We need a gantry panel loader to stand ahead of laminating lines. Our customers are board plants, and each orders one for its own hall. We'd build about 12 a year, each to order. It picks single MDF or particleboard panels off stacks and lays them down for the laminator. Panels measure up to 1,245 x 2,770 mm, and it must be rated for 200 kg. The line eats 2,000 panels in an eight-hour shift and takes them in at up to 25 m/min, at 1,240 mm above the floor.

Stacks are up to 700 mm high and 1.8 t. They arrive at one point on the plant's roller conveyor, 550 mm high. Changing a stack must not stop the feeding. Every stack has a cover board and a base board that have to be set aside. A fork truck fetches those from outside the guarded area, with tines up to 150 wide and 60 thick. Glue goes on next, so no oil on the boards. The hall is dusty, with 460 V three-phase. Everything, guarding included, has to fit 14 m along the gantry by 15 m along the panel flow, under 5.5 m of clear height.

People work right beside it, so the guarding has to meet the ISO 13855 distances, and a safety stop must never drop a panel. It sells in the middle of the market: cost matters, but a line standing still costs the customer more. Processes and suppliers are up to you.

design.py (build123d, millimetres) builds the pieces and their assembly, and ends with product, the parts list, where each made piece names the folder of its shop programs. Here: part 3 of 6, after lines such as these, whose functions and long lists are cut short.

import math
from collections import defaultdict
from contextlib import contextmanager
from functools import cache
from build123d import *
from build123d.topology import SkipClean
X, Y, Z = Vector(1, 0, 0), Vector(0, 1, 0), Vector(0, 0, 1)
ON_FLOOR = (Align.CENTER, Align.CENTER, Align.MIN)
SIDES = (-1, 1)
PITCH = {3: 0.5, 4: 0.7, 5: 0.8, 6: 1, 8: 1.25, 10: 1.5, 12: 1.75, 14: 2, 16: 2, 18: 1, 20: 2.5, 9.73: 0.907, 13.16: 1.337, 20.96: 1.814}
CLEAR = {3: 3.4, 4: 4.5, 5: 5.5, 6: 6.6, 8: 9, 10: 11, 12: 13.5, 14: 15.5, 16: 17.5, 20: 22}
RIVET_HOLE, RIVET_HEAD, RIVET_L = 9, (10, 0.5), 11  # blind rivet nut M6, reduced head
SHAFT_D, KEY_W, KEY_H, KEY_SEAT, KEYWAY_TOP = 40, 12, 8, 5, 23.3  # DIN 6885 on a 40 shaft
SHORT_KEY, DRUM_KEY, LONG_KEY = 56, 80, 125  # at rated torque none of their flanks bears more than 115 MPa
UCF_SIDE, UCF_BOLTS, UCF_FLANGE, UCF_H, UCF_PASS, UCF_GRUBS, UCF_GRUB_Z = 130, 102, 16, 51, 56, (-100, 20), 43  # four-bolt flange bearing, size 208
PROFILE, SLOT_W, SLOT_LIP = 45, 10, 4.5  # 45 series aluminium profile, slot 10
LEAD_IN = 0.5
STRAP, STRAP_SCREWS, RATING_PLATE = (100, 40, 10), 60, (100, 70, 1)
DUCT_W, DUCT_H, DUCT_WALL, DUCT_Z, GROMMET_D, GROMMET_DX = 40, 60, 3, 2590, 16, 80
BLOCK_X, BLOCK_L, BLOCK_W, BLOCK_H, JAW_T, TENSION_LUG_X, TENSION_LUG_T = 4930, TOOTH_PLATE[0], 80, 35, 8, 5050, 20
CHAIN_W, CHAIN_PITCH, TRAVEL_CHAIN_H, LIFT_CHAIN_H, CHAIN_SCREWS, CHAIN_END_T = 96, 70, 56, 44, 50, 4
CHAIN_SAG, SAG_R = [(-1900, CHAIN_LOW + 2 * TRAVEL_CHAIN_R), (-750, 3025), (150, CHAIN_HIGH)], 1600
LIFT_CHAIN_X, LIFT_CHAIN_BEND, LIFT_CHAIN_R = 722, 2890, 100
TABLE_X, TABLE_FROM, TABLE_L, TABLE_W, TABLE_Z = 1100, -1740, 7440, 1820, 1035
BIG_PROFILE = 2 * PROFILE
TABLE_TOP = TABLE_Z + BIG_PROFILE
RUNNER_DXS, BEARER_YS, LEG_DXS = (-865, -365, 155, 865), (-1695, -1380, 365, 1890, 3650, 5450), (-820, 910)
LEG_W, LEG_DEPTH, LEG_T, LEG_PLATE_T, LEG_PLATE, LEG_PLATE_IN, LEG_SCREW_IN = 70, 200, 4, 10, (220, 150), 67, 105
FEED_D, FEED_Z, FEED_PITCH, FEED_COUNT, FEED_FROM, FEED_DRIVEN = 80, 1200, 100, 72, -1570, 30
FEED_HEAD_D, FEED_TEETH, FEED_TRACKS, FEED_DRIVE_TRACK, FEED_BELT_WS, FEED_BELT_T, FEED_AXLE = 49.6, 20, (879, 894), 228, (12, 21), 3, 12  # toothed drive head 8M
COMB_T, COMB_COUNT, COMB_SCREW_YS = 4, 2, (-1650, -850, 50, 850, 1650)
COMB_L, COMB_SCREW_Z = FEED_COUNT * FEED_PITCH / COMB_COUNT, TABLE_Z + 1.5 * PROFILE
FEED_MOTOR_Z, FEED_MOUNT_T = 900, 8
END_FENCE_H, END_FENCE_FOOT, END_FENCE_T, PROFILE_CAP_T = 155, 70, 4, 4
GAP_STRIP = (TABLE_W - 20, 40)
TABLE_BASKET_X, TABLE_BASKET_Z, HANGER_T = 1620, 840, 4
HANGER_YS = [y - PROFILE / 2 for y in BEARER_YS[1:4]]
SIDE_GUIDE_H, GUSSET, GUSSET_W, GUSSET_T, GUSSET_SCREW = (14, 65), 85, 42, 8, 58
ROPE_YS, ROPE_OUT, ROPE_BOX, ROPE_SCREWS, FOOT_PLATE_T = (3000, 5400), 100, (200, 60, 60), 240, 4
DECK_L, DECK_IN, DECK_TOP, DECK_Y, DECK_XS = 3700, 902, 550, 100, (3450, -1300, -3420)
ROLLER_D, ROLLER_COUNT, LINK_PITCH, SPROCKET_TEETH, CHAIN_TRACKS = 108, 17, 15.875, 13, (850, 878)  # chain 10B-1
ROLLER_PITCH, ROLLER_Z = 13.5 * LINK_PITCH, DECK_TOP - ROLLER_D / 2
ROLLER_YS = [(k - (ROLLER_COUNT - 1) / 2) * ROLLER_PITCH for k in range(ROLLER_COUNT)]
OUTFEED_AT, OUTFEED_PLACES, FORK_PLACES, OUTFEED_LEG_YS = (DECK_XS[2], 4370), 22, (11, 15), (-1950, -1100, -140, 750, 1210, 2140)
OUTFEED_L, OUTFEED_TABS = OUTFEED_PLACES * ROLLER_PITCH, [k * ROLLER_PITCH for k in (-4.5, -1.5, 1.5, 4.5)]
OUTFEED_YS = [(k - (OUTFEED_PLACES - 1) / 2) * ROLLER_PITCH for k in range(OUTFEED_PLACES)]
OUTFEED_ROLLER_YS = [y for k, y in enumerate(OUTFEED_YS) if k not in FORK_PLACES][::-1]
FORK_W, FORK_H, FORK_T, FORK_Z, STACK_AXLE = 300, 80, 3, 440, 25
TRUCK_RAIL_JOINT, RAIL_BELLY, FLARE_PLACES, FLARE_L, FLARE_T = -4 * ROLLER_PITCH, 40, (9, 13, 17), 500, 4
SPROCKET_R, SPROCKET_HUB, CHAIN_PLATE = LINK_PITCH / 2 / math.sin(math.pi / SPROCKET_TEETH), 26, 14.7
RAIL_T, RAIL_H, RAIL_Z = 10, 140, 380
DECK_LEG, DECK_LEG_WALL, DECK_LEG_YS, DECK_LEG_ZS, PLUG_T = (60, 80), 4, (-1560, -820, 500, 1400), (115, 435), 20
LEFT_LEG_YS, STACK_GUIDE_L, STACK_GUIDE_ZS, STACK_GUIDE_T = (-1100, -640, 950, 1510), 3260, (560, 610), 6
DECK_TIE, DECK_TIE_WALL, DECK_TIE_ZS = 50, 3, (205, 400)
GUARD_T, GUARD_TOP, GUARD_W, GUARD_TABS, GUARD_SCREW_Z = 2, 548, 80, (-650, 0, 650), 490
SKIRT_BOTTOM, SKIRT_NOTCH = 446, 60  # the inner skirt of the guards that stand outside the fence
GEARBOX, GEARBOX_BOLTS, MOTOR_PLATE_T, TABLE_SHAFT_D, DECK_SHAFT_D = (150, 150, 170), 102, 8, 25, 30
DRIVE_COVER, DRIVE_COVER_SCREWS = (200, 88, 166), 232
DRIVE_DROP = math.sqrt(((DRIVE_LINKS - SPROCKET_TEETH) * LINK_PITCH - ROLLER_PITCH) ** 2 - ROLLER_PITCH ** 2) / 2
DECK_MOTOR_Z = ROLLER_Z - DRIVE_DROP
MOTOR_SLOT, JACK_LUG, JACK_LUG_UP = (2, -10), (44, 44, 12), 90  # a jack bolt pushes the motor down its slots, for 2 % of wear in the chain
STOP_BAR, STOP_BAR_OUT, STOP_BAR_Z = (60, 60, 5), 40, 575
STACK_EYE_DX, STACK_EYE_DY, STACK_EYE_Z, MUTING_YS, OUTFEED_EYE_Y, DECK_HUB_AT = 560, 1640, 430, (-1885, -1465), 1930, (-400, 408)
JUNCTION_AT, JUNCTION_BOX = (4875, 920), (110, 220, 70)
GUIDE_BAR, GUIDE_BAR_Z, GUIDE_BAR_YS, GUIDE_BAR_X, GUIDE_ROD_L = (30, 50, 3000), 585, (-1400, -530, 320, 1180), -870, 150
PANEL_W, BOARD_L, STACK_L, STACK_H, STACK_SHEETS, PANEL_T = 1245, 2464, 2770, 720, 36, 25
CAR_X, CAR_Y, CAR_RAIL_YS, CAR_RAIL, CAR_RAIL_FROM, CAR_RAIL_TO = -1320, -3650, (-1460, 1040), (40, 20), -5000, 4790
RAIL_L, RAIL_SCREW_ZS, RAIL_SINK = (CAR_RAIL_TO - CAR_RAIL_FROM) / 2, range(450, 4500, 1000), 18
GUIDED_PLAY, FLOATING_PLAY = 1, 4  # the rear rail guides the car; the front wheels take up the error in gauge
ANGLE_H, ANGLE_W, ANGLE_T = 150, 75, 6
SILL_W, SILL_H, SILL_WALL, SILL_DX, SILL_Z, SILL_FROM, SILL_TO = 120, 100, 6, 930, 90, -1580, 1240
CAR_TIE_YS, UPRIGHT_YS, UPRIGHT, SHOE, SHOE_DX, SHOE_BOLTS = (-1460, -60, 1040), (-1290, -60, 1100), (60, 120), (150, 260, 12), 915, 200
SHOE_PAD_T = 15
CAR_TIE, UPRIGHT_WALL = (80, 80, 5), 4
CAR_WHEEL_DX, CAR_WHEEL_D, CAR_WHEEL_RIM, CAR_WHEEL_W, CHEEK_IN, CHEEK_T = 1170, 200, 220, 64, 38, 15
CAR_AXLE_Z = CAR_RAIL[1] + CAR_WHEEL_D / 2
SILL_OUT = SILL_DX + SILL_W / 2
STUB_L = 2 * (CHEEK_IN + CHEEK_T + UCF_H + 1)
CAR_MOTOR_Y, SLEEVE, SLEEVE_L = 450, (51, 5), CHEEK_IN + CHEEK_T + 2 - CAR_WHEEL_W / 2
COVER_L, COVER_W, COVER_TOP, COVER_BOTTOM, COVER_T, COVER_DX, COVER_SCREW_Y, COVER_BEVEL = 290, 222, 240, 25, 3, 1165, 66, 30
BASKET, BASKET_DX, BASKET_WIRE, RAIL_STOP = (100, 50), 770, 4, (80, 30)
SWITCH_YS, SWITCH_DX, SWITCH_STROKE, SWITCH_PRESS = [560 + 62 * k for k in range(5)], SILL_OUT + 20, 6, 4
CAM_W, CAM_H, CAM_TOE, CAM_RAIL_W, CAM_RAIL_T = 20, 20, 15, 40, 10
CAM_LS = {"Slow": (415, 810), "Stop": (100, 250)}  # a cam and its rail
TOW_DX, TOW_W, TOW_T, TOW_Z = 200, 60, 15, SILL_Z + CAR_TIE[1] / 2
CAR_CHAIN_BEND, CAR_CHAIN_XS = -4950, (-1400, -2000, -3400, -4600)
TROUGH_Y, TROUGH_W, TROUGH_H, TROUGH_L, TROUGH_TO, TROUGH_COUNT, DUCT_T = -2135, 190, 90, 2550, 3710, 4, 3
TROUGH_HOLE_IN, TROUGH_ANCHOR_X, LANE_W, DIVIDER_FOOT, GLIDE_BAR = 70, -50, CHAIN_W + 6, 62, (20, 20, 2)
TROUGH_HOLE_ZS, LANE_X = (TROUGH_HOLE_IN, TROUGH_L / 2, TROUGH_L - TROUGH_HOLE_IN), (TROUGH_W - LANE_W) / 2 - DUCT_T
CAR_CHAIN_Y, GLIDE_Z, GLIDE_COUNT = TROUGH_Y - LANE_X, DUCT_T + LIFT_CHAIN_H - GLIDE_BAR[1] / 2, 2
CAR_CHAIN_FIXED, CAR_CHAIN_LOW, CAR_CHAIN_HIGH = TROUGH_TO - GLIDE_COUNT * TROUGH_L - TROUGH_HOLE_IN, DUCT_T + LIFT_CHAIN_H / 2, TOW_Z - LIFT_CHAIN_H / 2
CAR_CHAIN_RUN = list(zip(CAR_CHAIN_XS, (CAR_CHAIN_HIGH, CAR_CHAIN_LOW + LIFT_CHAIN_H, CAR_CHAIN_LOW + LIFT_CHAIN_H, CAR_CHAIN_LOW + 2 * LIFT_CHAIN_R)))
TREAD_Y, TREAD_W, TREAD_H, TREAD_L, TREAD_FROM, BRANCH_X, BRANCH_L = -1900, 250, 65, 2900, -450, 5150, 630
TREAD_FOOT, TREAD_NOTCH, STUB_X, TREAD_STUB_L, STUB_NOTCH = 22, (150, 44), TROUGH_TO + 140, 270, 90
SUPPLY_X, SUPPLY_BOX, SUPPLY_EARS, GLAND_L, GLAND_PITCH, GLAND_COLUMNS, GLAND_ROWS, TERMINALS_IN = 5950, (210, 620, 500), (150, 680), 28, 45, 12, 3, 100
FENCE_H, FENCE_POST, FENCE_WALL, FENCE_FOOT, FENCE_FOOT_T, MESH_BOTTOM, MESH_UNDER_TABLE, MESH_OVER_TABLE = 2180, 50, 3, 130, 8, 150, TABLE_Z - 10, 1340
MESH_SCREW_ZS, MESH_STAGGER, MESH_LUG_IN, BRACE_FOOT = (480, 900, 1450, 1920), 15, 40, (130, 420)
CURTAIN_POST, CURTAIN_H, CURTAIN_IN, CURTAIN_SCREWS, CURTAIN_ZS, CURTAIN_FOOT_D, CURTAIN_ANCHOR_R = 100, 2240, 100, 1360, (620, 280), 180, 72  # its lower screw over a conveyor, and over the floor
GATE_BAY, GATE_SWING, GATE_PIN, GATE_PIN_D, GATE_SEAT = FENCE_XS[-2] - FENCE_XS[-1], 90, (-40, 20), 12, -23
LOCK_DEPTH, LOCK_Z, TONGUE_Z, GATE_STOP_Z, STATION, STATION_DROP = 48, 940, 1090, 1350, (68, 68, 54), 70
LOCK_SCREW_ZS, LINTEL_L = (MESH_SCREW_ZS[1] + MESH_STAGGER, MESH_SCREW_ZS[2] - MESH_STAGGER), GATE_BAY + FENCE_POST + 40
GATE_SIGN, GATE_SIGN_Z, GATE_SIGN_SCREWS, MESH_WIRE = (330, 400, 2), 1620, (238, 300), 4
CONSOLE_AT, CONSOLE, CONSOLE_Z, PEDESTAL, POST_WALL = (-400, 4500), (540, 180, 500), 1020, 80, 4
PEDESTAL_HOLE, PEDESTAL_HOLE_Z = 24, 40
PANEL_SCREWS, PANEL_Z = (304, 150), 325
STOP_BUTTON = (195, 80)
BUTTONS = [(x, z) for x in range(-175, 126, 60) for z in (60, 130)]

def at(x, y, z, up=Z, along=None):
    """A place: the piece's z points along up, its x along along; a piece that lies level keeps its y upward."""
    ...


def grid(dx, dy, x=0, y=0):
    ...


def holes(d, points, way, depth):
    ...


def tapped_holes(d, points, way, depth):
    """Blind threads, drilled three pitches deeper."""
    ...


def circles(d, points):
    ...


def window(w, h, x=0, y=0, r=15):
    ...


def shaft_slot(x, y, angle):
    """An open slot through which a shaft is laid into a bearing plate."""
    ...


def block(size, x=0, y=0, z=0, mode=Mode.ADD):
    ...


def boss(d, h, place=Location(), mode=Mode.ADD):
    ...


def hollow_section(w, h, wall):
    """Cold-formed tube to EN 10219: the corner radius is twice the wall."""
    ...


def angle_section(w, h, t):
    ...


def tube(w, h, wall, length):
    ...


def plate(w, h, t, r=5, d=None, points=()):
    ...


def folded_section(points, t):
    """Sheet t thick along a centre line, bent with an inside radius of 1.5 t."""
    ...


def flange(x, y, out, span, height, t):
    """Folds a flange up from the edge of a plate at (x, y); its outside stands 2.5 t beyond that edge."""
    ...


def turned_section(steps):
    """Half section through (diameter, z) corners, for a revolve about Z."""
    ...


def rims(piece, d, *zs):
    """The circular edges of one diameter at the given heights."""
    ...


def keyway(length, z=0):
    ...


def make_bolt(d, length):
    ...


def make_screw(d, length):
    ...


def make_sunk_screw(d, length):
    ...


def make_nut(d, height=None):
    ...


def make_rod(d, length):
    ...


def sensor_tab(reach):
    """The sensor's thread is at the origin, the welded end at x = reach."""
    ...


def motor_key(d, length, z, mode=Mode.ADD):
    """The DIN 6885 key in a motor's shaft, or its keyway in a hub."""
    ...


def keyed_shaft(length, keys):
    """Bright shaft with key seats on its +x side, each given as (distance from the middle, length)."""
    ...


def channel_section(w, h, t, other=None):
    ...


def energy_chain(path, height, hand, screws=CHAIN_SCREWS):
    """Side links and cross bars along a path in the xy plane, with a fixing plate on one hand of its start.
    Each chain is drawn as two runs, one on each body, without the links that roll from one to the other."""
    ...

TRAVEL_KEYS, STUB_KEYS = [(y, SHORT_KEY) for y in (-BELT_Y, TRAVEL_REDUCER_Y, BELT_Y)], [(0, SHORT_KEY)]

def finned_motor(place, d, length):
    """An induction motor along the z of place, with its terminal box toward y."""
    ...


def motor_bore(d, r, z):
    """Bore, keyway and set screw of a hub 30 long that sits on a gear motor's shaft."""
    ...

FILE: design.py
def make_feed_motor_plate():
    top = TABLE_TOP - FEED_MOTOR_Z
    with BuildPart() as piece:
        with BuildSketch():
            with Locations((0, (top - 80) / 2)):
                RectangleRounded(200, top + 80, 10)
            circles(40, [(0, 0)])
            circles(CLEAR[10], grid(GEARBOX_BOLTS, GEARBOX_BOLTS))
            with Locations(grid(150, PROFILE, 0, top - PROFILE)):
                SlotOverall(CLEAR[8] + 8, CLEAR[8], rotation=90, mode=Mode.SUBTRACT)
        extrude(amount=FEED_MOUNT_T)
    return piece.part


def make_end_fence():
    with BuildPart() as fence:
        extrude(folded_section([(0, END_FENCE_T / 2), (END_FENCE_FOOT, END_FENCE_T / 2), (END_FENCE_FOOT, END_FENCE_H)], END_FENCE_T), amount=TABLE_W / 2, both=True)
        holes(CLEAR[8], [(PROFILE / 2, 0, dx - math.copysign(PROFILE / 2, dx)) for dx in RUNNER_DXS], Y, END_FENCE_T)
        holes(16, [(PROFILE / 2, 0, dx) for dx in RUNNER_DXS], Y, END_FENCE_T)
    return fence.part


def make_gap_strip():
    """Lies across the runners over the fence's low mesh panel, and splits the gap under the rollers into slots of less than 120."""
    return plate(*GAP_STRIP, END_FENCE_T, 3, CLEAR[8], [(dx - math.copysign(PROFILE / 2, dx), 0) for dx in RUNNER_DXS])


def make_side_guide():
    """Stands on the first comb of the left side, and shares its screws; y = 0 is the rollers' axis."""
    (low, top), foot = SIDE_GUIDE_H, TABLE_Z + PROFILE - FEED_Z
    with BuildPart() as guide:
        with BuildSketch():
            with Locations((0, (low + top) / 2)):
                RectangleRounded(COMB_L - 1, top - low, 6)
            with Locations([(y, (foot + top) / 2) for y in COMB_SCREW_YS]):
                Rectangle(50, top - foot)
            circles(FEED_AXLE + 2, [(y, 0) for y in COMB_SCREW_YS])
            circles(CLEAR[8], [(y, COMB_SCREW_Z - FEED_Z) for y in COMB_SCREW_YS])
        extrude(amount=COMB_T)
    return guide.part


GUSSET_SEATS = (at(GUSSET_SCREW, 0, 0), at(0, 0, 1.5 * PROFILE, X, Y))

def make_gusset():
    """It stands on a bearer, with its back against a runner."""
    with BuildPart() as gusset:
        with BuildSketch(Plane.XZ):
            Polygon((0, 0), (GUSSET, 0), (GUSSET, GUSSET_T), (GUSSET_T, GUSSET), (0, GUSSET), align=None)
        extrude(amount=GUSSET_W / 2, both=True)
        block((GUSSET, GUSSET_W - 10, GUSSET), GUSSET / 2 + GUSSET_T, 0, GUSSET_T, Mode.SUBTRACT)
        for seat in GUSSET_SEATS:
            boss(CLEAR[8], GUSSET_T, seat, Mode.SUBTRACT)
        holes(12, [(30, -GUSSET_W / 2, 30)], Y, GUSSET_W)
    return gusset.part


def make_corner_plate():
    """Ties the end of the front bearer; y = 0 is that bearer's middle."""
    with BuildPart() as piece:
        with BuildSketch() as outline:
            Polygon((-25, -PROFILE), (25, -PROFILE), (PROFILE, 0), (PROFILE, PROFILE), (-PROFILE, PROFILE), (-PROFILE, 0), align=None)
            fillet(outline.vertices(), 4)
            circles(CLEAR[8], grid(0, PROFILE))
        extrude(amount=COMB_T)
    return piece.part


def make_rope_switch():
    """It stands off the table's side on its bracket; the rope leaves along x."""
    with BuildPart() as switch:
        add(plate(ROPE_SCREWS + 30, 36, FOOT_PLATE_T, 4, CLEAR[8], grid(ROPE_SCREWS, 0)))
        for s in SIDES:
            block((20, 30, ROPE_OUT), s * 70)
        with BuildSketch(Plane.XY.offset(ROPE_OUT)):
            RectangleRounded(*ROPE_BOX[:2], 8)
        extrude(amount=ROPE_BOX[2] / 2, both=True)
        for x in (-55, 0, 55):
            boss(24, 14, at(x, ROPE_BOX[1] / 2, ROPE_OUT, Y))
    return switch.part


def make_rope_eye():
    with BuildPart() as eye:
        revolve(turned_section([(0, -10), (8, -10), (8, 0), (22, 0), (22, 6), (12, 6), (12, ROPE_OUT - 11), (0, ROPE_OUT - 11)]))
        with Locations(at(0, 0, ROPE_OUT, Y)):
            Torus(12, 4)
    return eye.part


# Roller decks

def make_gearmotor(bore, hand):
    """Bevel gearbox with its flange at z = 0 and its motor along x; hand is the side of the terminal box."""
    with BuildPart() as unit:
        with BuildSketch():
            RectangleRounded(*GEARBOX[:2], 18)
        extrude(amount=GEARBOX[2])
        finned_motor(at(GEARBOX[0] / 2, 0, GEARBOX[2] / 2, X, Z * -hand), 160, 300)
        boss(bore + 0.1, GEARBOX[2], mode=Mode.SUBTRACT)
        boss(122, 30.2, Pos(0, 0, GEARBOX[2] / 2 - 15.1), Mode.SUBTRACT)
        holes(10, [(x, y, 0) for x, y in grid(GEARBOX_BOLTS, GEARBOX_BOLTS)], Z, 20)
    return unit.part


def make_gearmotor_shaft(d, reach):
    with BuildPart() as shaft:
        boss(d, GEARBOX[2] + reach, Pos(0, 0, -reach))
        boss(120, 30, Pos(0, 0, GEARBOX[2] / 2 - 15))
        motor_key(d, 32, 1 - reach)
    return shaft.part


def make_gearmotor_sleeve():
    with BuildPart() as sleeve:
        boss(55, GEARBOX[2])
        boss(120, 30, Pos(0, 0, GEARBOX[2] / 2 - 15))
        boss(SHAFT_D, GEARBOX[2], mode=Mode.SUBTRACT)
        keyway(GEARBOX[2])
    return sleeve.part


def sprocket_teeth(z):
    with BuildSketch(Plane.XY.offset(z)) as teeth:
        Circle(SPROCKET_R + 3.5)
        with PolarLocations(SPROCKET_R + 1.5, SPROCKET_TEETH):
            Circle(6, mode=Mode.SUBTRACT)
    extrude(teeth.sketch, amount=4.5, both=True)


def make_stack_roller():
    end, head = DECK_IN - 6, CHAIN_TRACKS[0] - 24
    with BuildPart() as roller:
        boss(2 * SPROCKET_HUB, end - head, Pos(0, 0, head))
        for z in CHAIN_TRACKS:
            sprocket_teeth(z)
        boss(ROLLER_D, end + head, Pos(0, 0, -end))
        boss(ROLLER_D - 6.5, end + head - 50, Pos(0, 0, 25 - end), Mode.SUBTRACT)
        Cylinder(STACK_AXLE / 2 + 0.05, 2 * end, mode=Mode.SUBTRACT)
    return roller.part


def make_stack_axle():
    with BuildPart() as piece:
        Cylinder(STACK_AXLE / 2, 2 * DECK_IN)
        chamfer(piece.edges().filter_by(GeomType.CIRCLE), 1)
        for s in SIDES:
            holes(12, [(0, 0, s * DECK_IN)], Z * -s, 24)
    return piece.part


def make_drive_sprocket():
    with BuildPart() as sprocket:
        Cylinder(SPROCKET_HUB, 30)
        sprocket_teeth(0)
        motor_bore(DECK_SHAFT_D, SPROCKET_HUB, 11)
    return sprocket.part


def make_chain_loop(centres):
    """Its links are drawn as one band."""
    with BuildPart() as chain:
        with BuildSketch():
            SlotCenterToCenter(centres, 2 * SPROCKET_R + CHAIN_PLATE)
            SlotCenterToCenter(centres, 2 * SPROCKET_HUB, mode=Mode.SUBTRACT)
        extrude(amount=9, both=True)
        with BuildSketch():
            SlotCenterToCenter(centres, 2 * SPROCKET_R + 8)
        extrude(amount=4.8, both=True, mode=Mode.SUBTRACT)
    return chain.part


def round_sprockets(r):
    with BuildSketch() as outline:
        Polygon((0, 0), (ROLLER_PITCH / 2, DRIVE_DROP), (-ROLLER_PITCH / 2, DRIVE_DROP), align=None)
        offset(amount=r)
    return outline.sketch


def make_drive_chain():
    """Runs from the motor's sprocket, at the origin, up over two rollers; its links are drawn as one band."""
    with BuildPart() as chain:
        extrude(round_sprockets(SPROCKET_R + CHAIN_PLATE / 2), amount=9, both=True)
        extrude(round_sprockets(SPROCKET_HUB), amount=9, both=True, mode=Mode.SUBTRACT)
        extrude(round_sprockets(SPROCKET_R + 4), amount=4.8, both=True, mode=Mode.SUBTRACT)
    return chain.part


def make_drive_cover():
    """A hat over the motor's sprocket; y = 0 is the motor plate, z the height from the shaft."""
    (w, depth, h), t = DRIVE_COVER, GUARD_T
    side = [((w - t) / 2, depth - t / 2), ((w - t) / 2, t / 2), (DRIVE_COVER_SCREWS / 2 + 12, t / 2)]
    with BuildPart() as cover:
        extrude(folded_section([(-x, y) for x, y in side[::-1]] + side, t), amount=h / 2, both=True)
        holes(CLEAR[6], [(s * DRIVE_COVER_SCREWS / 2, 0, 0) for s in SIDES], Y, t)
    return cover.part


def guard_screw_ys(length=DECK_L, tabs=GUARD_TABS):
    return [s * length / 4 + y for s in SIDES for y in tabs]


def make_outfeed_rail():
    with BuildPart() as rail:
        Box(RAIL_T, RAIL_H, OUTFEED_L)
        for d, z, ys in ((CLEAR[12], ROLLER_Z, OUTFEED_ROLLER_YS), (6, GUARD_SCREW_Z, guard_screw_ys(OUTFEED_L, OUTFEED_TABS))):
            holes(d, [(-RAIL_T / 2, z - RAIL_Z - RAIL_H / 2, y) for y in ys], X, RAIL_T)
    return rail.part


def truck_rail(start, end):
    """A length of the outfeed conveyor's rail on the truck's side: cut down to the floor of each fork pocket, and deeper below it; y is the height."""
    pockets = [OUTFEED_YS[k] for k in FORK_PLACES if start < OUTFEED_YS[k] < end]
    with BuildPart() as rail:
        with BuildSketch():
            with Locations((start, RAIL_Z)):
                Rectangle(end - start, RAIL_H, align=Align.MIN)
            for y in pockets:
                with Locations((y, RAIL_Z - RAIL_BELLY / 2)):
                    Trapezoid(2 * FORK_W, RAIL_BELLY, 25, rotation=180)
                window(FORK_W - 2 * FORK_T, RAIL_H, y, FORK_Z + FORK_T + RAIL_H / 2)
            circles(CLEAR[12], [(y, ROLLER_Z) for y in OUTFEED_ROLLER_YS if start < y < end])
        extrude(amount=RAIL_T)
    return rail.part


def make_short_rail():
    return truck_rail(-OUTFEED_L / 2, TRUCK_RAIL_JOINT)


def make_notched_rail():
    return truck_rail(TRUCK_RAIL_JOINT, OUTFEED_L / 2)


def make_flared_guide():
    """Stands on the rail beside a fork pocket, and leads a stack down onto the rollers."""
    with BuildPart() as guide:
        extrude(folded_section([(0, 0), (0, 28), (35, 63)], FLARE_T), amount=FLARE_L / 2, both=True)
    return guide.part


def make_fork_pocket():
    """Lies between two rollers of the outfeed conveyor, for a truck's fork; its sides end before the chains."""
    short = DECK_IN - CHAIN_TRACKS[0] + 38
    with BuildPart() as pocket:
        block((2 * DECK_IN, FORK_W - 5 * FORK_T, FORK_T))
        for s in SIDES:
            flange(-short / 2, s * (FORK_W / 2 - 2.5 * FORK_T), Y * s, 2 * DECK_IN - short, FORK_H, FORK_T)
    return pocket.part


def make_deck_rail():
    with BuildPart() as rail:
        with BuildSketch():
            RectangleRounded(DECK_L, RAIL_H, 4)
            circles(CLEAR[12], [(y, ROLLER_Z - RAIL_Z - RAIL_H / 2) for y in ROLLER_YS])
            circles(6, [(y, GUARD_SCREW_Z - RAIL_Z - RAIL_H / 2) for y in guard_screw_ys()])
        extrude(amount=RAIL_T)
    return rail.part


def make_deck_leg():
    return tube(*DECK_LEG, DECK_LEG_WALL, DECK_LEG_ZS[1] - DECK_LEG_ZS[0])


def make_leg_plug():
    return plate(DECK_LEG[0] + 10, DECK_LEG[1] + 10, PLUG_T, 8, 16, [(0, 0)])


def make_deck_tie():
    return tube(DECK_TIE, DECK_TIE, DECK_TIE_WALL, 2 * (DECK_IN - DECK_LEG[0]))


def make_levelling_foot():
    with BuildPart() as foot:
        with BuildSketch():
            with Locations((30, 0)):
                RectangleRounded(140, 70, 10)
            circles(14, [(75, 0)])
        extrude(amount=8)
        with BuildSketch(Plane.XY.offset(8)):
            RegularPolygon(12, 6, major_radius=False)
        extrude(amount=14)
        boss(16, 140)
    return foot.part


def chain_guard(length, tabs, hubs=()):
    """Half of a deck's length; its z runs along the deck, and x = 0 is the rail's outer face. With hubs it has an inner skirt that is notched over them."""
    low, hem, top, skirt = GUARD_SCREW_Z - 18, RAIL_Z + RAIL_H - 4, GUARD_TOP - GUARD_T / 2, -GUARD_W - GUARD_T
    inner = [(skirt, SKIRT_BOTTOM), (skirt, top)] if hubs else [(-GUARD_W, top)]
    with BuildPart() as guard:
        extrude(folded_section([*inner, (GUARD_T / 2, top), (GUARD_T / 2, low)], GUARD_T), amount=length / 4 - 1, both=True)
        if hubs:
            with BuildSketch(Plane.YZ.offset(skirt)):
                with Locations([(SKIRT_BOTTOM, z) for z in hubs]):
                    SlotCenterToCenter(2 * (ROLLER_Z - SKIRT_BOTTOM), SKIRT_NOTCH)
            extrude(amount=GUARD_T, both=True, mode=Mode.SUBTRACT)
        edges = [-length / 4, *[y + s * 25 for y in tabs for s in SIDES], length / 4]
        for a, b in zip(edges[::2], edges[1::2]):
            block((10, hem - low, b - a), 0, (hem + low) / 2, a, Mode.SUBTRACT)
        holes(CLEAR[6], [(0, GUARD_SCREW_Z, y) for y in tabs], X, GUARD_T)
    return guard.part


def make_chain_guard():
    return chain_guard(DECK_L, GUARD_TABS)


def make_outfeed_guard():
    return chain_guard(OUTFEED_L, OUTFEED_TABS, [-OUTFEED_L / 4 - y for y in OUTFEED_ROLLER_YS if y < 0])


def make_rear_outfeed_guard():
    """Its skirt is unbroken at the fork pockets."""
    return chain_guard(OUTFEED_L, OUTFEED_TABS, [OUTFEED_L / 4 - y for y in OUTFEED_ROLLER_YS if y > 0])


def make_guard_end():
    """Closes a chain guard toward the car's aisle, and the outfeed conveyor's at its rear."""
    return plate(GUARD_W - RAIL_T - 2, GUARD_TOP - GUARD_T - RAIL_Z, GUARD_T, 2)


def make_motor_plate():
    top = ROLLER_Z - 45 - DECK_MOTOR_Z
    with BuildPart() as piece:
        with BuildSketch() as outline:
            Polygon((-135, -90), (135, -90), (235, top - 70), (235, top), (-235, top), (-235, top - 70), align=None)
            fillet(outline.vertices(), 10)
            circles(2 * SPROCKET_R + 16, [(0, 0)])
            circles(6, grid(DRIVE_COVER_SCREWS, 0))
            with Locations(grid(GEARBOX_BOLTS, GEARBOX_BOLTS, 0, sum(MOTOR_SLOT) / 2)):
                SlotCenterToCenter(MOTOR_SLOT[0] - MOTOR_SLOT[1], CLEAR[10], rotation=90, mode=Mode.SUBTRACT)
        extrude(amount=MOTOR_PLATE_T)
    return piece.part


def make_jack_lug():
    return plate(*JACK_LUG, 2, 10, [(0, 0)])


def make_eye_arm():
    return sensor_tab(DECK_IN - STACK_EYE_DX)


JUNCTION_GLANDS = [at(x, -JUNCTION_BOX[1] - 30, JUNCTION_BOX[2] / 2, -Y) for x in (-30, 0, 30)]


def make_junction_box():
    """It hangs by its ear, whose screws lie on y = 0; the glands point down."""
    w, h, d = JUNCTION_BOX
    with BuildPart() as box:
        add(plate(*STRAP[:2], FOOT_PLATE_T, 3, CLEAR[6], grid(STRAP_SCREWS, 0)))
        for z, t, inset in ((0, d - 14, 0), (d - 14, 2, 3), (d - 12, 12, 0)):  # case, seal and lid
            with BuildSketch(Plane.XY.offset(z)):
                with Locations((0, -15 - h / 2)):
                    RectangleRounded(w - inset, h - inset, 8)
            extrude(amount=t)
        for gland in JUNCTION_GLANDS:
            boss(18, 15, gland * Pos(0, 0, -15))
    return box.part


def make_stack_guide():
    """Stands on the left conveyor's rail, and keeps the stack off the table's legs; y is the height."""
    (low, top), foot = STACK_GUIDE_ZS, GUARD_SCREW_Z - 18
    with BuildPart() as guide:
        with BuildSketch():
            with Locations((0, (low + top) / 2)):
                RectangleRounded(STACK_GUIDE_L, top - low, 6)
            with Locations([(y, (foot + top) / 2) for y in guard_screw_ys()]):
                Rectangle(50, top - foot)
            circles(CLEAR[6], [(y, GUARD_SCREW_Z) for y in guard_screw_ys()])
        extrude(amount=STACK_GUIDE_T)
    return guide.part


def make_board_stop():
    return tube(*STOP_BAR, 2 * DECK_IN)


def make_stop_arm():
    """Carries the board stop on a rail's end, which is x = 0; y is the height."""
    reach, top = 2 * STOP_BAR_OUT, STOP_BAR_Z + STOP_BAR_OUT
    with BuildPart() as arm:
        with BuildSketch() as outline:
            Polygon((0, RAIL_Z), (15, RAIL_Z), (reach, top - reach), (reach, top), (0, top), align=None)
            fillet(outline.vertices().group_by(Axis.X)[-1], 10)
        extrude(amount=RAIL_T / 2, both=True)
    return arm.part


def make_guide_lug():
    return plate(60, 190, RAIL_T, 6, CLEAR[16], [(0, 65)])


def make_guide_bar():
    with BuildPart() as bar:
        Box(*GUIDE_BAR)
        tapped_holes(16, [(-GUIDE_BAR[0] / 2, 0, y) for y in GUIDE_BAR_YS], X, 18)
    return bar.part


def make_panel(length):
    with BuildPart() as panel:
        block((PANEL_W, length, PANEL_T))
    return panel.part


def make_panel_stack():
    sheet = STACK_H / STACK_SHEETS
    with BuildPart() as stack:
        with Locations([(k % 2 * 14 + k % 3 * 3 - 10, k % 2 * 18 + k % 5 * 3 - 15, k * sheet) for k in range(STACK_SHEETS)]):
            Box(PANEL_W, STACK_L, sheet, align=ON_FLOOR)
    return stack.part


# Transfer car

def make_car_rail():
    with BuildPart() as rail:
        block((*CAR_RAIL, RAIL_L))
        with Locations([at(0, CAR_RAIL[1] / 2, z, Y) for z in RAIL_SCREW_ZS]):
            CounterSinkHole(CLEAR[8] / 2, RAIL_SINK / 2, CAR_RAIL[1] + 1, 90)
    return rail.part


def cam(kind):
    """The car creeps from a station's slow cam, and is docked while a switch stands on its stop cam; y is up."""
    half = CAM_LS[kind][0] / 2
    side = [(half + CAM_TOE, 0), (half + CAM_TOE, 5), (half, 5), (half, CAM_H - 9), (half - 20, CAM_H)]
    with BuildPart() as piece:
        with BuildSketch():
            Polygon(*side, *[(-x, y) for x, y in side[::-1]], align=None)
        extrude(amount=CAM_W)
        holes(CLEAR[5], [(x, 0, CAM_W / 2) for x, _ in cam_screws(kind)], Y, 5)
    return piece.part


def cam_screws(kind):
    return grid(CAM_LS[kind][0] + CAM_TOE, 0)


def cam_anchors(kind):
    return grid(CAM_LS[kind][1] - 60, 0)


def cam_rail(kind):
    """Its slots set the cam 15 either way."""
    with BuildPart() as rail:
        with BuildSketch():
            RectangleRounded(CAM_LS[kind][1], CAM_RAIL_W, 5)
            circles(5, cam_screws(kind))
            with Locations(cam_anchors(kind)):
                SlotCenterToCenter(30, 10, mode=Mode.SUBTRACT)
        extrude(amount=CAM_RAIL_T)
    return rail.part


def make_slow_cam():
    return cam("Slow")


def make_stop_cam():
    return cam("Stop")


def make_slow_cam_rail():
    return cam_rail("Slow")


def make_stop_cam_rail():
    return cam_rail("Stop")


TOW_FROM, TOW_TO = CAR_TIE_YS[-1] - CAR_TIE[0] / 2, CAR_CHAIN_Y - CAR_Y + CHAIN_W / 2


def make_tow_arm():
    """Reaches from the car's rear tie over the trough, and pulls the energy chain."""
    return plate(TOW_W, TOW_TO - TOW_FROM, TOW_T, 6, CLEAR[6], grid(0, CHAIN_SCREWS, 0, (TOW_TO - TOW_FROM - CHAIN_W) / 2))


def make_car_chain():
    """The upper run with the bend, from the tow arm down into the trough."""
    top = CAR_CHAIN_RUN[-1][1]
    with BuildLine() as path:
        FilletPolyline((CAR_X + TOW_DX, CAR_CHAIN_HIGH), *CAR_CHAIN_RUN, (CAR_CHAIN_BEND, top), radius=SAG_R)
        CenterArc((CAR_CHAIN_BEND, top - LIFT_CHAIN_R), LIFT_CHAIN_R, 90, 110)
    return energy_chain(path.wire(), LIFT_CHAIN_H, -1)


def make_car_chain_bed():
    """The run that lies in the trough."""
    with BuildLine() as path:
        Line((CAR_CHAIN_FIXED, CAR_CHAIN_LOW), (CAR_CHAIN_BEND - LIFT_CHAIN_R / 2, CAR_CHAIN_LOW))
    return energy_chain(path.wire(), LIFT_CHAIN_H, 1)


def make_rail_stop():
    with BuildPart() as stop:
        block((CAR_RAIL[0] - 10, RAIL_STOP[1], RAIL_STOP[0]))
    return stop.part


def make_car_angle():
    """Its heel is the z axis; the web hangs along y, the flange points along x."""
    with BuildPart() as angle:
        extrude(angle_section(ANGLE_W, ANGLE_H, ANGLE_T), amount=DECK_L / 2, both=True)
        holes(CLEAR[12], [(0, GUARD_TOP - ROLLER_Z, y) for y in ROLLER_YS], X, ANGLE_T)
    return angle.part


def make_upright():
    return tube(*UPRIGHT, UPRIGHT_WALL, DECK_LEG_ZS[1] - SILL_Z - SILL_H / 2 - SHOE_PAD_T - SHOE[2])


def make_upright_shoe():
    return plate(*SHOE, 6, CLEAR[12], grid(0, SHOE_BOLTS, SILL_DX - SHOE_DX))


def make_shoe_pad():
    return plate(*SHOE[:2], SHOE_PAD_T, 6, 12, grid(0, SHOE_BOLTS, SILL_DX - SHOE_DX))


def make_drive_sill():
    """Lies along z from its front end; its x points to the left, its y up."""
    return tube(SILL_W, SILL_H, SILL_WALL, SILL_TO - SILL_FROM)


def make_switch_sill():
    with BuildPart() as sill:
        add(make_drive_sill())
        holes(5, [(-SILL_W / 2, s * 20, y - SILL_FROM) for y in SWITCH_YS for s in SIDES], X, SILL_WALL)
    return sill.part


def make_car_tie():
    with BuildPart() as tie:
        extrude(hollow_section(*CAR_TIE), amount=2 * SILL_DX - SILL_W)
        holes(5, [(0, CAR_TIE[1] / 2, SILL_DX - SILL_W / 2 + BASKET_DX)], -Y, CAR_TIE[2])
    return tie.part


def basket_wires(start, end):
    """Wire cable tray along y; its wires are drawn square."""
    (w, h), wire = BASKET, BASKET_WIRE
    with BuildSketch(Plane.XZ.offset(-start)) as long_wires:
        with Locations(grid(w - wire, h - 2 * wire, 0, h / 2)):
            Rectangle(wire + 2, wire + 2)
    extrude(long_wires.sketch, amount=start - end)
    with BuildSketch([Plane.XZ.offset(-y) for y in range(start + 80, end, 100)]) as hoops:
        Rectangle(w, h, align=(Align.CENTER, Align.MIN))
        with Locations((0, h / 2 + wire)):
            Rectangle(w - 2 * wire, h, mode=Mode.SUBTRACT)
    extrude(hoops.sketch, amount=wire)


def make_wire_basket():
    with BuildPart() as basket:
        basket_wires(CAR_TIE_YS[0] - 30, CAR_TIE_YS[-1] + 30)
        for y in CAR_TIE_YS:
            block((BASKET[0] - BASKET_WIRE, 30, 3), 0, y)
        holes(CLEAR[5], [(0, y, 0) for y in CAR_TIE_YS], Z, 3)
    return basket.part


def make_table_basket():
    """It hangs from three of the table's bearers by straps."""
    (w, h), top = BASKET, TABLE_Z - BIG_PROFILE - TABLE_BASKET_Z
    with BuildPart() as basket:
        basket_wires(TABLE_FROM + 10, BEARER_YS[3] + 60)
        for y in HANGER_YS:
            block((w + 2 * HANGER_T, 24, HANGER_T), 0, y, top - HANGER_T)
            for s in SIDES:
                block((HANGER_T, 24, top - h + 10), s * (w + HANGER_T) / 2, y, h - 10)
        holes(CLEAR[8], [(0, y, top) for y in HANGER_YS], -Z, HANGER_T)
    return basket.part


def cheek(d):
    reach, top = CAR_WHEEL_DX - SILL_OUT, COVER_TOP - COVER_T - JAW_T - CAR_AXLE_Z
    with BuildPart() as piece:
        with BuildSketch():
            Polygon((-reach, SILL_Z - CAR_AXLE_Z - 45), (-90, -85), (75, -85), (75, top), (-70, top), (-reach, SILL_Z - CAR_AXLE_Z + 45), align=None)
            shaft_slot(0, 0, 0)
            circles(d, grid(UCF_BOLTS, UCF_BOLTS))
        extrude(amount=CHEEK_T)
    return piece.part


def make_wheel_cheek():
    return cheek(14)


def make_torque_cheek():
    return cheek(CLEAR[10] + 1.5)


def make_guided_wheel():
    return flanged_wheel(GUIDED_PLAY)


def make_floating_wheel():
    return flanged_wheel(FLOATING_PLAY)


def flanged_wheel(play):
    half, gap = CAR_WHEEL_W / 2, CAR_RAIL[0] / 2 + play
    with BuildPart() as wheel:
        revolve(turned_section([(SHAFT_D, -half), (CAR_WHEEL_RIM, -half), (CAR_WHEEL_RIM, -gap), (CAR_WHEEL_D, -gap), (CAR_WHEEL_D, gap), (CAR_WHEEL_RIM, gap), (CAR_WHEEL_RIM, half), (SHAFT_D, half)]))
        chamfer(rims(wheel, CAR_WHEEL_RIM, -half, half) + rims(wheel, SHAFT_D, -half, half), LEAD_IN)
        keyway(CAR_WHEEL_W, -half)
    return wheel.part


def car_axle(side):
    """The driven axle is two shafts that meet inside the gear motor: the middle, length and key seats of the front or rear one."""
    inner, wheel = CAR_MOTOR_Y - GEARBOX[2] / 2 + side, CAR_RAIL_YS[side > 0]
    outer = wheel + side * STUB_L / 2
    middle = (inner + outer) / 2
    return middle, abs(outer - inner), [(y - middle, SHORT_KEY) for y in (inner + side * (SHORT_KEY / 2 + 12), wheel)]


def make_long_axle():
    return keyed_shaft(*car_axle(-1)[1:])


def make_short_axle():
    return keyed_shaft(*car_axle(1)[1:])


def make_stub_axle():
    return keyed_shaft(STUB_L, STUB_KEYS)


def make_wheel_sleeve():
    with BuildPart() as sleeve:
        boss(SLEEVE[0], SLEEVE_L)
        boss(SLEEVE[0] - 2 * SLEEVE[1], SLEEVE_L, mode=Mode.SUBTRACT)
    return sleeve.part


def make_cover_lug():
    return plate(50, 40, JAW_T, 2, 8, [(0, COVER_SCREW_Y - CHEEK_IN - 20)])


def cover_line(inset):
    """The top, bevel and end of a wheel cover, as (x from the wheel, z), so far inside its outer face."""
    back, end, top = COVER_DX - CAR_WHEEL_DX - COVER_L / 2, COVER_DX - CAR_WHEEL_DX + COVER_L / 2 - inset, COVER_TOP - inset
    return [(back, top), (end - COVER_BEVEL, top), (end, top - COVER_BEVEL), (end, COVER_BOTTOM)]


def make_cover_hood():
    with BuildPart() as hood:
        extrude(folded_section(cover_line(COVER_T / 2), COVER_T), amount=COVER_W / 2 - COVER_T, both=True)
        holes(CLEAR[8], [(0, COVER_TOP, s * COVER_SCREW_Y) for s in SIDES], -Y, COVER_T)
        block((20, 60, 60), cover_line(0)[-1][0], COVER_BOTTOM, -30, Mode.SUBTRACT)  # the rail passes here
    return hood.part


def cover_side(axle_way):
    line = cover_line(0.5)
    with BuildPart() as side:
        with BuildSketch():
            Polygon(*line[::-1], (line[0][0], COVER_BOTTOM), align=None)
            if axle_way:
                shaft_slot(0, CAR_AXLE_Z, -90)
        extrude(amount=COVER_T)
    return side.part


def make_cover_side():
    return cover_side(False)


def make_axle_side():
    return cover_side(True)


def make_limit_switch():
    with BuildPart() as switch:
        block((44, 70, 40))
        block((30, 14, 30), 0, -42, 5)
        holes(20, [(0, -49, 20)], Y, 17 + SWITCH_STROKE)
        holes(CLEAR[5], [(0, s * 20, 0) for s in SIDES], Z, 40)
    return switch.part


def make_switch_plunger():
    with BuildPart() as plunger:
        boss(19.9, 20, at(0, -52, 20, Y))
        boss(16, 6, at(-3, -56, 20, X))
    return plunger.part


# Floor ducts, fence and console

TROUGH_ANCHORS = [(TROUGH_ANCHOR_X, z) for z in TROUGH_HOLE_ZS]


def make_cable_trough():
    """The energy chain runs along its front wall, on its +x side. Any length can take the chain's fixed end, or a glide bar."""
    with BuildPart() as trough:
        extrude(channel_section(TROUGH_W, TROUGH_H, DUCT_T), amount=TROUGH_L - 2)
        holes(CLEAR[6], [(x, 0, z) for x, z in TROUGH_ANCHORS + grid(CHAIN_SCREWS, 0, LANE_X, TROUGH_HOLE_IN)], Y, DUCT_T)
        holes(CLEAR[6], [(TROUGH_W / 2, GLIDE_Z, z) for z in TROUGH_HOLE_ZS], -X, DUCT_T)
    return trough.part


def make_trough_divider():
    """The chain's second side wall; it shares the trough's origin and anchors."""
    face, low = LANE_X - LANE_W / 2, 1.5 * DUCT_T
    with BuildPart() as divider:
        extrude(folded_section([(face - DIVIDER_FOOT, low), (face - DUCT_T / 2, low), (face - DUCT_T / 2, TROUGH_H)], DUCT_T), amount=TROUGH_L - 2)
        holes(CLEAR[6], [(x, DUCT_T, z) for x, z in TROUGH_ANCHORS], Y, DUCT_T)
        holes(CLEAR[6], [(face, GLIDE_Z, z) for z in TROUGH_HOLE_ZS], -X, DUCT_T)
    return divider.part


def make_glide_bar():
    """Carries the chain's upper run beyond its fixed end, at the height of the lower run."""
    with BuildPart() as bar:
        extrude(hollow_section(*GLIDE_BAR), amount=TROUGH_L - 2)
        holes(CLEAR[6], [(-GLIDE_BAR[0] / 2, 0, z) for z in TROUGH_HOLE_ZS], X, GLIDE_BAR[0])
    return bar.part


def tread_anchors(length):
    return grid(TREAD_W - 2, 2 * round(length / 3), 0, round(length / 2))


def tread(length):
    """Chequer plate; its raised pattern is left off."""
    half, low = TREAD_W / 2, DUCT_T / 2
    side = [(half - 40, TREAD_H), (half - 15, low), (half - 15 + TREAD_FOOT, low)]
    with BuildPart() as cover:
        extrude(folded_section([(-x, y) for x, y in side[::-1]] + side, DUCT_T), amount=length)
        holes(CLEAR[6], [(x, 0, z) for x, z in tread_anchors(length)], Y, DUCT_T)
    return cover.part


def tread_notch(side, z, width=TREAD_NOTCH[0]):
    block((TREAD_W, 2 * TREAD_H + 10, width), side * (TREAD_W - TREAD_NOTCH[1] - 5), 0, z - width / 2, Mode.SUBTRACT)


def make_tread_cover():
    """Cables leave it through a notch in each side."""
    with BuildPart() as cover:
        add(tread(TREAD_L - 2))
        for side, x in zip(SIDES, (STUB_X, BRANCH_X)):
            tread_notch(side, x - TREAD_FROM - TREAD_L)
    return cover.part


def make_tread_stub():
    """Covers the car's cables on their way into the trough's end."""
    with BuildPart() as cover:
        add(tread(TREAD_STUB_L))
        tread_notch(-1, TREAD_STUB_L / 2, STUB_NOTCH)
    return cover.part


def make_tread_branch():
    return tread(BRANCH_L)


GLANDS = [((GLAND_COLUMNS - 1) / 2 - column, row) for row in reversed(range(GLAND_ROWS)) for column in range(GLAND_COLUMNS)]


def gland_at(column, row):
    return at(-SUPPLY_BOX[0] / 2, column * GLAND_PITCH, (row + 1) * GLAND_PITCH, -X)

def make_supply_box():
    """It has an M20 gland for each cable; each row of terminals behind them is drawn as one bar."""
    d, w, h = SUPPLY_BOX
    with BuildPart() as box:
        add(plate(d, SUPPLY_EARS[1] + 40, LEG_PLATE_T, 5, CLEAR[8], grid(*SUPPLY_EARS)))
        block(SUPPLY_BOX)
        block((18, w - 20, h - 60), d / 2 + 9, 0, 40)  # door
        block((d - 4, w - 4, h - LEG_PLATE_T - 2), z=LEG_PLATE_T, mode=Mode.SUBTRACT)
        for row in range(GLAND_ROWS):
            block((40, w, 30), TERMINALS_IN + 20 - d / 2, 0, (row + 1) * GLAND_PITCH - 15)
        with Locations([gland_at(*gland) for gland in GLANDS]):
            Cylinder(13, GLAND_L, align=ON_FLOOR)
            Cylinder(7, 2 * GLAND_L, mode=Mode.SUBTRACT)
    return box.part


def make_fence_post():
    """Drilled for a panel's rivet nuts to each side on its x and y faces, so that it serves at a corner too."""
    with BuildPart() as post:
        extrude(hollow_section(FENCE_POST, FENCE_POST, FENCE_WALL), amount=FENCE_H - FENCE_FOOT_T)
        for way in (X, Y):
            holes(RIVET_HOLE, [way * (FENCE_POST / 2) + Z * (z + s * MESH_STAGGER - FENCE_FOOT_T) for z in MESH_SCREW_ZS for s in SIDES], -way, FENCE_WALL)
    return post.part


def make_aisle_post():
    """Ends the fence at the car's aisle, and carries a light curtain on its -x face."""
    with BuildPart() as post:
        add(make_fence_post())
        holes(RIVET_HOLE, [(-FENCE_POST / 2, 0, CURTAIN_ZS[1] + z - FENCE_FOOT_T) for z in (0, CURTAIN_SCREWS)], X, FENCE_WALL)
    return post.part


def make_post_cap():
    """Its ribs are crushed in the tube; they are drawn at the tube's size."""
    with BuildPart() as cap:
        add(plate(FENCE_POST, FENCE_POST, 5, 2 * FENCE_WALL))
        with BuildSketch():
            RectangleRounded(FENCE_POST - 2 * FENCE_WALL, FENCE_POST - 2 * FENCE_WALL, FENCE_WALL)
            window(FENCE_POST - 4 * FENCE_WALL, FENCE_POST - 4 * FENCE_WALL, r=2)
        extrude(amount=-15)
    return cap.part


def make_post_brace():
    reach, high = BRACE_FOOT
    with BuildPart() as brace:
        with BuildSketch():
            Polygon((0, 0), (reach - 80, 0), (reach - 80, 12), (reach, 60), (reach, high / 2), (30, high), (0, high), align=None)
        extrude(amount=FENCE_FOOT_T)
    return brace.part


def make_fence_foot():
    return plate(FENCE_FOOT + 30, FENCE_FOOT + 30, FENCE_FOOT_T, 10, 12, grid(FENCE_FOOT, FENCE_FOOT))


def mesh_screws(bay, bottom, top, turn):
    """Their seats on the two posts; the post at the +x end stands turned by turn degrees."""
    zs = [z for z in MESH_SCREW_ZS if bottom < z < top]
    return [Pos(s * bay / 2, z + s * MESH_STAGGER) * Rot(0, turn * (s > 0), 0) * Pos(0, 0, FENCE_POST / 2) for s in SIDES for z in (zs[0], zs[-1])]


def mesh_frame(w, bottom, top):
    h = top - bottom
    with BuildSketch() as frame:
        with Locations((0, bottom + h / 2)):
            Rectangle(w, h)
            Rectangle(w - 38, h - 38, mode=Mode.SUBTRACT)
            if h > 1000:
                Rectangle(w, 19)
            if w > 1350:
                Rectangle(30, h)
    return frame.sketch


def mesh_wires(w, bottom, top):
    """Fewer wires than the mesh has."""
    across, high = round(w / 50), round((top - bottom) / 250)
    dx, dy = (w - 42) / across, (top - bottom - 42) / high
    openings = [Wire.make_polygon([(21 - w / 2 + (i + a) * dx, bottom + 21 + (j + b) * dy, 0) for a, b in ((0.045, 0.01), (0.955, 0.01), (0.955, 0.99), (0.045, 0.99))]) for i in range(across) for j in range(high)]
    rim = Wire.make_polygon([(s * (w / 2 - 19), y, 0) for s, y in ((-1, bottom + 19), (1, bottom + 19), (1, top - 19), (-1, top - 19))])
    return Solid.extrude(Face(rim, openings).moved(Pos(0, 0, -MESH_WIRE / 2)), Z * MESH_WIRE)


def make_mesh_panel(bay, bottom, top, turn):
    """Welded mesh in a tube frame, with two lugs at each end that are screwed to the posts."""
    size = (bay - FENCE_POST - 16, bottom, top)
    with BuildPart() as panel:
        extrude(mesh_frame(*size), amount=9.5, both=True)
        for seat in mesh_screws(bay, bottom, top, turn):
            inward, leg = -math.copysign(1, seat.position.X), FENCE_POST / 2 + MESH_LUG_IN * math.tan(math.radians(seat.orientation.Y))
            with Locations(Pos(0, 0, -RIVET_HEAD[1]) * seat * Pos(0, 0, RIVET_HEAD[1])):
                block((FENCE_POST + 8, 24, 3), inward * 16)
                block((10, 24, leg), inward * MESH_LUG_IN, z=-leg)
                holes(CLEAR[6], [(0, 0, 0)], Z, 3)
        with SkipClean():
            add(mesh_wires(*size), clean=False)
    return panel.part


def make_gate_leaf():
    """A mesh panel with two knuckles on its +x side; on the other, a handle and the tongue that the lock holds."""
    size, face = (GATE_BAY - FENCE_POST - 16, MESH_BOTTOM, FENCE_H), FENCE_POST / 2
    pin, stile, front = GATE_BAY / 2 + GATE_PIN[0], 10 - size[0] / 2, face + LOCK_DEPTH
    with BuildPart() as leaf:
        extrude(mesh_frame(*size), amount=9.5, both=True)
        for y in MESH_SCREW_ZS[::3]:
            knuckle = at(pin, y + GATE_SEAT, face + GATE_PIN[1], Y)
            block((12, 30, face + GATE_PIN[1]), pin, y + GATE_SEAT + 15)
            boss(2 * GATE_PIN_D, 30, knuckle)
            boss(GATE_PIN_D + 0.2, 30, knuckle, Mode.SUBTRACT)
        block((12, 40, front + 45), stile, TONGUE_Z)
        block((66, 40, 6), stile - 27, TONGUE_Z, front)
        block((16, 4, 25), -GATE_BAY / 2, TONGUE_Z, front - 25)
        boss(22, 120, at(stile - 6, TONGUE_Z, front + 40, X))
        with SkipClean():
            add(mesh_wires(*size), clean=False)
    return leaf.part


def make_gate_hinge():
    """The post's half of a lift-off hinge; its peg stops the open gate."""
    x, z = GATE_PIN
    with BuildPart() as piece:
        add(plate(44, 70, FOOT_PLATE_T, 2, CLEAR[6], grid(0, 2 * MESH_STAGGER)))
        block((86, 12, z + 16), x + 17, GATE_SEAT - 6)
        boss(GATE_PIN_D, 36, at(x, GATE_SEAT, z, Y))
        chamfer(piece.edges().filter_by(GeomType.CIRCLE).sort_by_distance((x, GATE_SEAT + 36, z))[0], 1)
        block((12, 24, 10), x - 20, GATE_SEAT + 12, z + 6)
    return piece.part


def make_gate_lock():
    """The locking switch with its request and reset buttons; y is the height."""
    low, high = LOCK_SCREW_ZS
    with BuildPart() as lock:
        block((44, high - low + 26, FOOT_PLATE_T), 0, (low + high) / 2)
        block((46, 190, LOCK_DEPTH), 0, LOCK_Z + 95)
        block((20, 6, 30), 0, TONGUE_Z, LOCK_DEPTH - 30, Mode.SUBTRACT)
        block((46, 240, STATION[2]), 0, GATE_STOP_Z - 75)
        for k in (1, 2):
            boss(26, 10, Pos(0, GATE_STOP_Z - 75 * k, STATION[2]))
        holes(CLEAR[6], [(0, y, 0) for y in LOCK_SCREW_ZS], Z, FOOT_PLATE_T)
    return lock.part


def make_gate_lintel():
    return tube(DUCT_W, DUCT_H, DUCT_WALL, LINTEL_L)


def make_gate_sign():
    return plate(*GATE_SIGN, 6, CLEAR[5], grid(*GATE_SIGN_SCREWS))


def make_stop_station():
    with BuildPart() as station:
        add(plate(44, 80, FOOT_PLATE_T, 2, CLEAR[6], grid(0, 2 * MESH_STAGGER)))
        with BuildSketch():
            with Locations((0, -STATION_DROP)):
                RectangleRounded(*STATION[:2], 6)
        extrude(amount=STATION[2])
    return station.part


def make_stop_knob():
    with BuildPart() as knob:
        revolve(turned_section([(0, 0), (28, 0), (28, 18), (40, 18), (40, 28), (30, 32), (0, 33)]))
    return knob.part


def make_curtain_post():
    with BuildPart() as post:
        extrude(hollow_section(CURTAIN_POST, CURTAIN_POST, POST_WALL), amount=CURTAIN_H)
        holes(RIVET_HOLE, [(CURTAIN_POST / 2, 0, z - FENCE_FOOT_T) for low in CURTAIN_ZS for z in (low, low + CURTAIN_SCREWS)], -X, POST_WALL)
    return post.part


CURTAIN_ANCHORS = grid(2 * CURTAIN_ANCHOR_R, 0) + grid(0, 2 * CURTAIN_ANCHOR_R)


def make_curtain_foot():
    with BuildPart() as foot:
        with BuildSketch():
            Circle(CURTAIN_FOOT_D / 2)
            circles(12, CURTAIN_ANCHORS)
        extrude(amount=FENCE_FOOT_T)
    return foot.part


def make_curtain_cap():
    return plate(CURTAIN_POST - 4, CURTAIN_POST - 4, MOTOR_PLATE_T, 6, 20, [(0, 0)])


def make_light_curtain():
    """It looks along x; z = 0 is its lower screw."""
    with BuildPart() as curtain:
        block((34, 40, CURTAIN_SCREWS - 40), 17, 0, 20)
        block((FOOT_PLATE_T, 30, CURTAIN_SCREWS + 30), FOOT_PLATE_T / 2, 0, -15)
        holes(CLEAR[6], [(0, 0, z) for z in (0, CURTAIN_SCREWS)], X, FOOT_PLATE_T)
    return curtain.part


def make_beacon():
    with BuildPart() as beacon:
        revolve(turned_section([(0, -12), (20, -12), (20, 0), (50, 0), (50, 40), (70, 45), (70, 120), (0, 125)]))
    return beacon.part


def make_pedestal():
    with BuildPart() as pedestal:
        extrude(hollow_section(PEDESTAL, PEDESTAL, POST_WALL), amount=CONSOLE_Z - 2 * FENCE_FOOT_T)
        holes(PEDESTAL_HOLE, [(0, -PEDESTAL / 2, PEDESTAL_HOLE_Z)], Y, POST_WALL)
    return pedestal.part


def make_console_plate():
    with BuildPart() as piece:
        add(make_fence_foot())
        holes(40, [(0, 0, 0)], Z, FENCE_FOOT_T)
    return piece.part


def make_console_case():
    w, d, h = CONSOLE
    with BuildPart() as case:
        with BuildSketch(Plane.XZ):
            with Locations((0, h / 2)):
                RectangleRounded(w, h, 18)
        extrude(amount=d / 2, both=True)
        block((w - 24, d - 8, h - 24), z=12, mode=Mode.SUBTRACT)
        with BuildSketch(Plane.XZ.offset(-d / 2)):  # the door's seam
            with Locations((0, h / 2)):
                RectangleRounded(w - 30, h - 30, 8)
                RectangleRounded(w - 34, h - 34, 6, mode=Mode.SUBTRACT)
        extrude(amount=1.5, mode=Mode.SUBTRACT)
        with BuildSketch(Plane.XZ.offset(2 - d / 2)):  # corner pieces
            with Locations(grid(w - 44, h - 44, 0, h / 2)):
                RectangleRounded(40, 40, 14)
        extrude(amount=-6)
        for z in (h / 5, 4 * h / 5):  # hinges
            boss(14, 50, Pos(w / 2 + 3, d / 2 - 12, z - 25))
        holes(10, [(x, y, 0) for x, y in grid(FENCE_FOOT, FENCE_FOOT)], Z, 12)
        holes(40, [(0, 0, 0)], Z, 12)
        holes(22, [(x, d / 2, z) for x, z in BUTTONS + [STOP_BUTTON]], -Y, 4)
        block((290, 10, 210), 0, d / 2, PANEL_Z - 105, Mode.SUBTRACT)
        holes(4, [(x, d / 2, z) for x, z in grid(*PANEL_SCREWS, 0, PANEL_Z)], -Y, 4)
    return case.part


def make_touch_panel():
    with BuildPart() as panel:
        block((320, 230, 6))
        block((290, 210, 45), z=-45)
        block((260, 180, 1), z=5, mode=Mode.SUBTRACT)
        holes(CLEAR[4], [(x, y, 0) for x, y in grid(*PANEL_SCREWS)], Z, 6)
    return panel.part


def make_button(head):
    with BuildPart() as button:
        revolve(turned_section([(0, -45), (22, -45), (22, 0), (30, 0), (30, 10), (head, 10), (head, 0.6 * head), (0, 0.6 * head + 2)]))
    return button.part


# The pieces: what each is made of, or what it is sold as

PIECES, MAKERS = {}, {}
STEEL, BRIGHT, ALLOY, EXTRUDED = "mild steel S235", "steel C45", "aluminium 6061-T6", "aluminium 6063-T6"
GREY, YELLOW, BLACK, ZINC, ANODISED = "#b9bcb6 paint", "#e3c114 paint", "black paint", "zinc steel", "aluminium"


def made(material, finish, names):
    for name in names.split(", "):
        folder = name.lower().replace(" ", "_")
        PIECES[name], MAKERS[name] = {"folder": folder, "material": material, "finish": finish}, globals()["make_" + folder]


def bought(name, sold_as, material, finish, grams, maker=None, **more):
    PIECES[name] = {"bought": sold_as, "material": material, "finish": finish, "grams": grams, **more}
    MAKERS[name] = maker or globals()["make_" + name.lower().replace(" ", "_")]


def thread(d, start, way, depth, male=False, pitch=None):
    return {"male": male, "d": d, "pitch": pitch or PITCH[d], "from": list(start), "to": list(Vector(*start) + way * depth)}


def standard(kind, d, length=None):
    """The name of a standard bolt, screw, nut, set screw or rod; it joins the list of pieces when it is first asked for."""
    size = f"M{d}" + (f"x{length}" if length else "")
    norm, maker = {"Bolt": ("ISO4017", make_bolt), "Screw": ("ISO4762", make_screw), "Sunk screw": ("ISO10642", make_sunk_screw), "Nut": ("ISO4032", make_nut), "Set screw": ("ISO4026", make_rod), "Rod": ("ROD", make_rod)}[kind]
    PIECES[f"{kind} {size}"], MAKERS[f"{kind} {size}"] = {"bought": f"{norm} {size}"}, lambda: maker(*filter(None, (d, length)))
    return f"{kind} {size}"


made(STEEL, GREY, "Post, Post foot, Post head, Beam pad, Knee web, Knee strut, Left front beam, Right front beam, Left rear beam, Right rear beam, Beam cap, End tie, Tie plate, Tie pad, End deck, Tray, Anchor tray, Tray bracket, Beam duct, Sensor duct, Buffer lug, Hold down strip, Tension lug, Drive plate")
made(STEEL, GREY, "Table leg, Leg plate, Table brace, Feed motor plate, Deck rail, Outfeed rail, Fork pocket, Belt guard, Deck leg, Leg plug, Deck tie, Board stop, Guide lug, Cable trough, Pedestal, Console plate")
made(STEEL, GREY, "Backing ring, Buffer rib, End tray, Tray splice, Box strap, Short rail, Notched rail, Flared guide, Stop arm, Eye arm, Gate lintel")
made(STEEL, YELLOW, "Sensor arm, Carriage side, Bumper tube, Bumper cap, Cross tube, Housing face, Housing side, Bearing stand, Reducer stand, Travel stand, Follower block, Chain mast, Chain arm, Chain lug, Sensor tab, Housing tab, Buffer pad, Drip tray, Drip tray end, Drip hanger")
made("structural steel S355", YELLOW, "Hook")
made(STEEL, YELLOW, "Column, Nut plate, Column foot, Column cap, Head plate, Chain guard, Guard end, Jack lug, Outfeed guard, Rear outfeed guard, Stack guide, Drive cover, Motor plate, Car angle, Upright, Upright shoe, Shoe pad, Tow arm, Drive sill, Switch sill, Car tie, Wheel cheek, Torque cheek, Cover lug, Cover hood, Cover side, Axle side")
made(STEEL, YELLOW, "Fence post, Aisle post, Fence foot, Post brace, Curtain post, Curtain foot, Curtain cap")
for name, same, finish in (("Dark fence post", "Fence post", BLACK), ("Car eye arm", "Eye arm", YELLOW), ("Hub strap", "Box strap", YELLOW)):
    PIECES[name], MAKERS[name] = {**PIECES[same], "finish": finish}, MAKERS[same]
made(STEEL, BLACK, "Corner plate")
made(STEEL, "dark grey paint", "Side guide, End cam, Stroke cam")
made(STEEL, "white paint", "Sign, Gate sign")
made(STEEL, "steel", "Track, Short track, Car rail, Rail stop")
made(STEEL, ZINC, "Slow cam rail, Stop cam rail, Side sleeve, Face sleeve, Idler sleeve, Tension block, Belt clamp, Pin cap, Belt anchor, Belt jaw, Tapped jaw, Column stop, Wheel sleeve, Glide bar")
made("galvanised steel DX51D", ZINC, "Roller comb, End fence, Gap strip, Tie shim, Trough divider")
made(BRIGHT, "steel", "Travel shaft, Lift shaft, Long axle, Short axle, Stub axle, Guided wheel, Floating wheel, Wheel pin, Side axle, Face axle, Idler axle, Stay, Belt pin")
made("stainless steel 303", "stainless steel", "Cup stem")
made("stainless steel 304", "stainless steel", "Sensor hood, Cup spring")
made("acetal (POM)", "#c9c6bd plastic", "Guide roller, Grooved roller")
made("acetal (POM)", "#b8323c plastic", "Slow cam, Stop cam")
made(ALLOY, "black anodised", "Cup holder")
made(ALLOY, ANODISED, "Idler, Lift drum, Belt keeper, Cross plate, Spine cap, Gauge cap, Guide bar")
made("aluminium 5052-H32", ANODISED, "Tread cover, Tread branch, Tread stub")
made(EXTRUDED, ANODISED, "Top arm, Left spine, Right spine, Cup arm, Front runner, Rear runner, Table bearer")
made("rubber NBR", "black rubber", "Spine gasket")
made("FR4", "green", "Head board")

bought("Rail screw", "countersunk concrete screw 8", "steel", ZINC, 11)
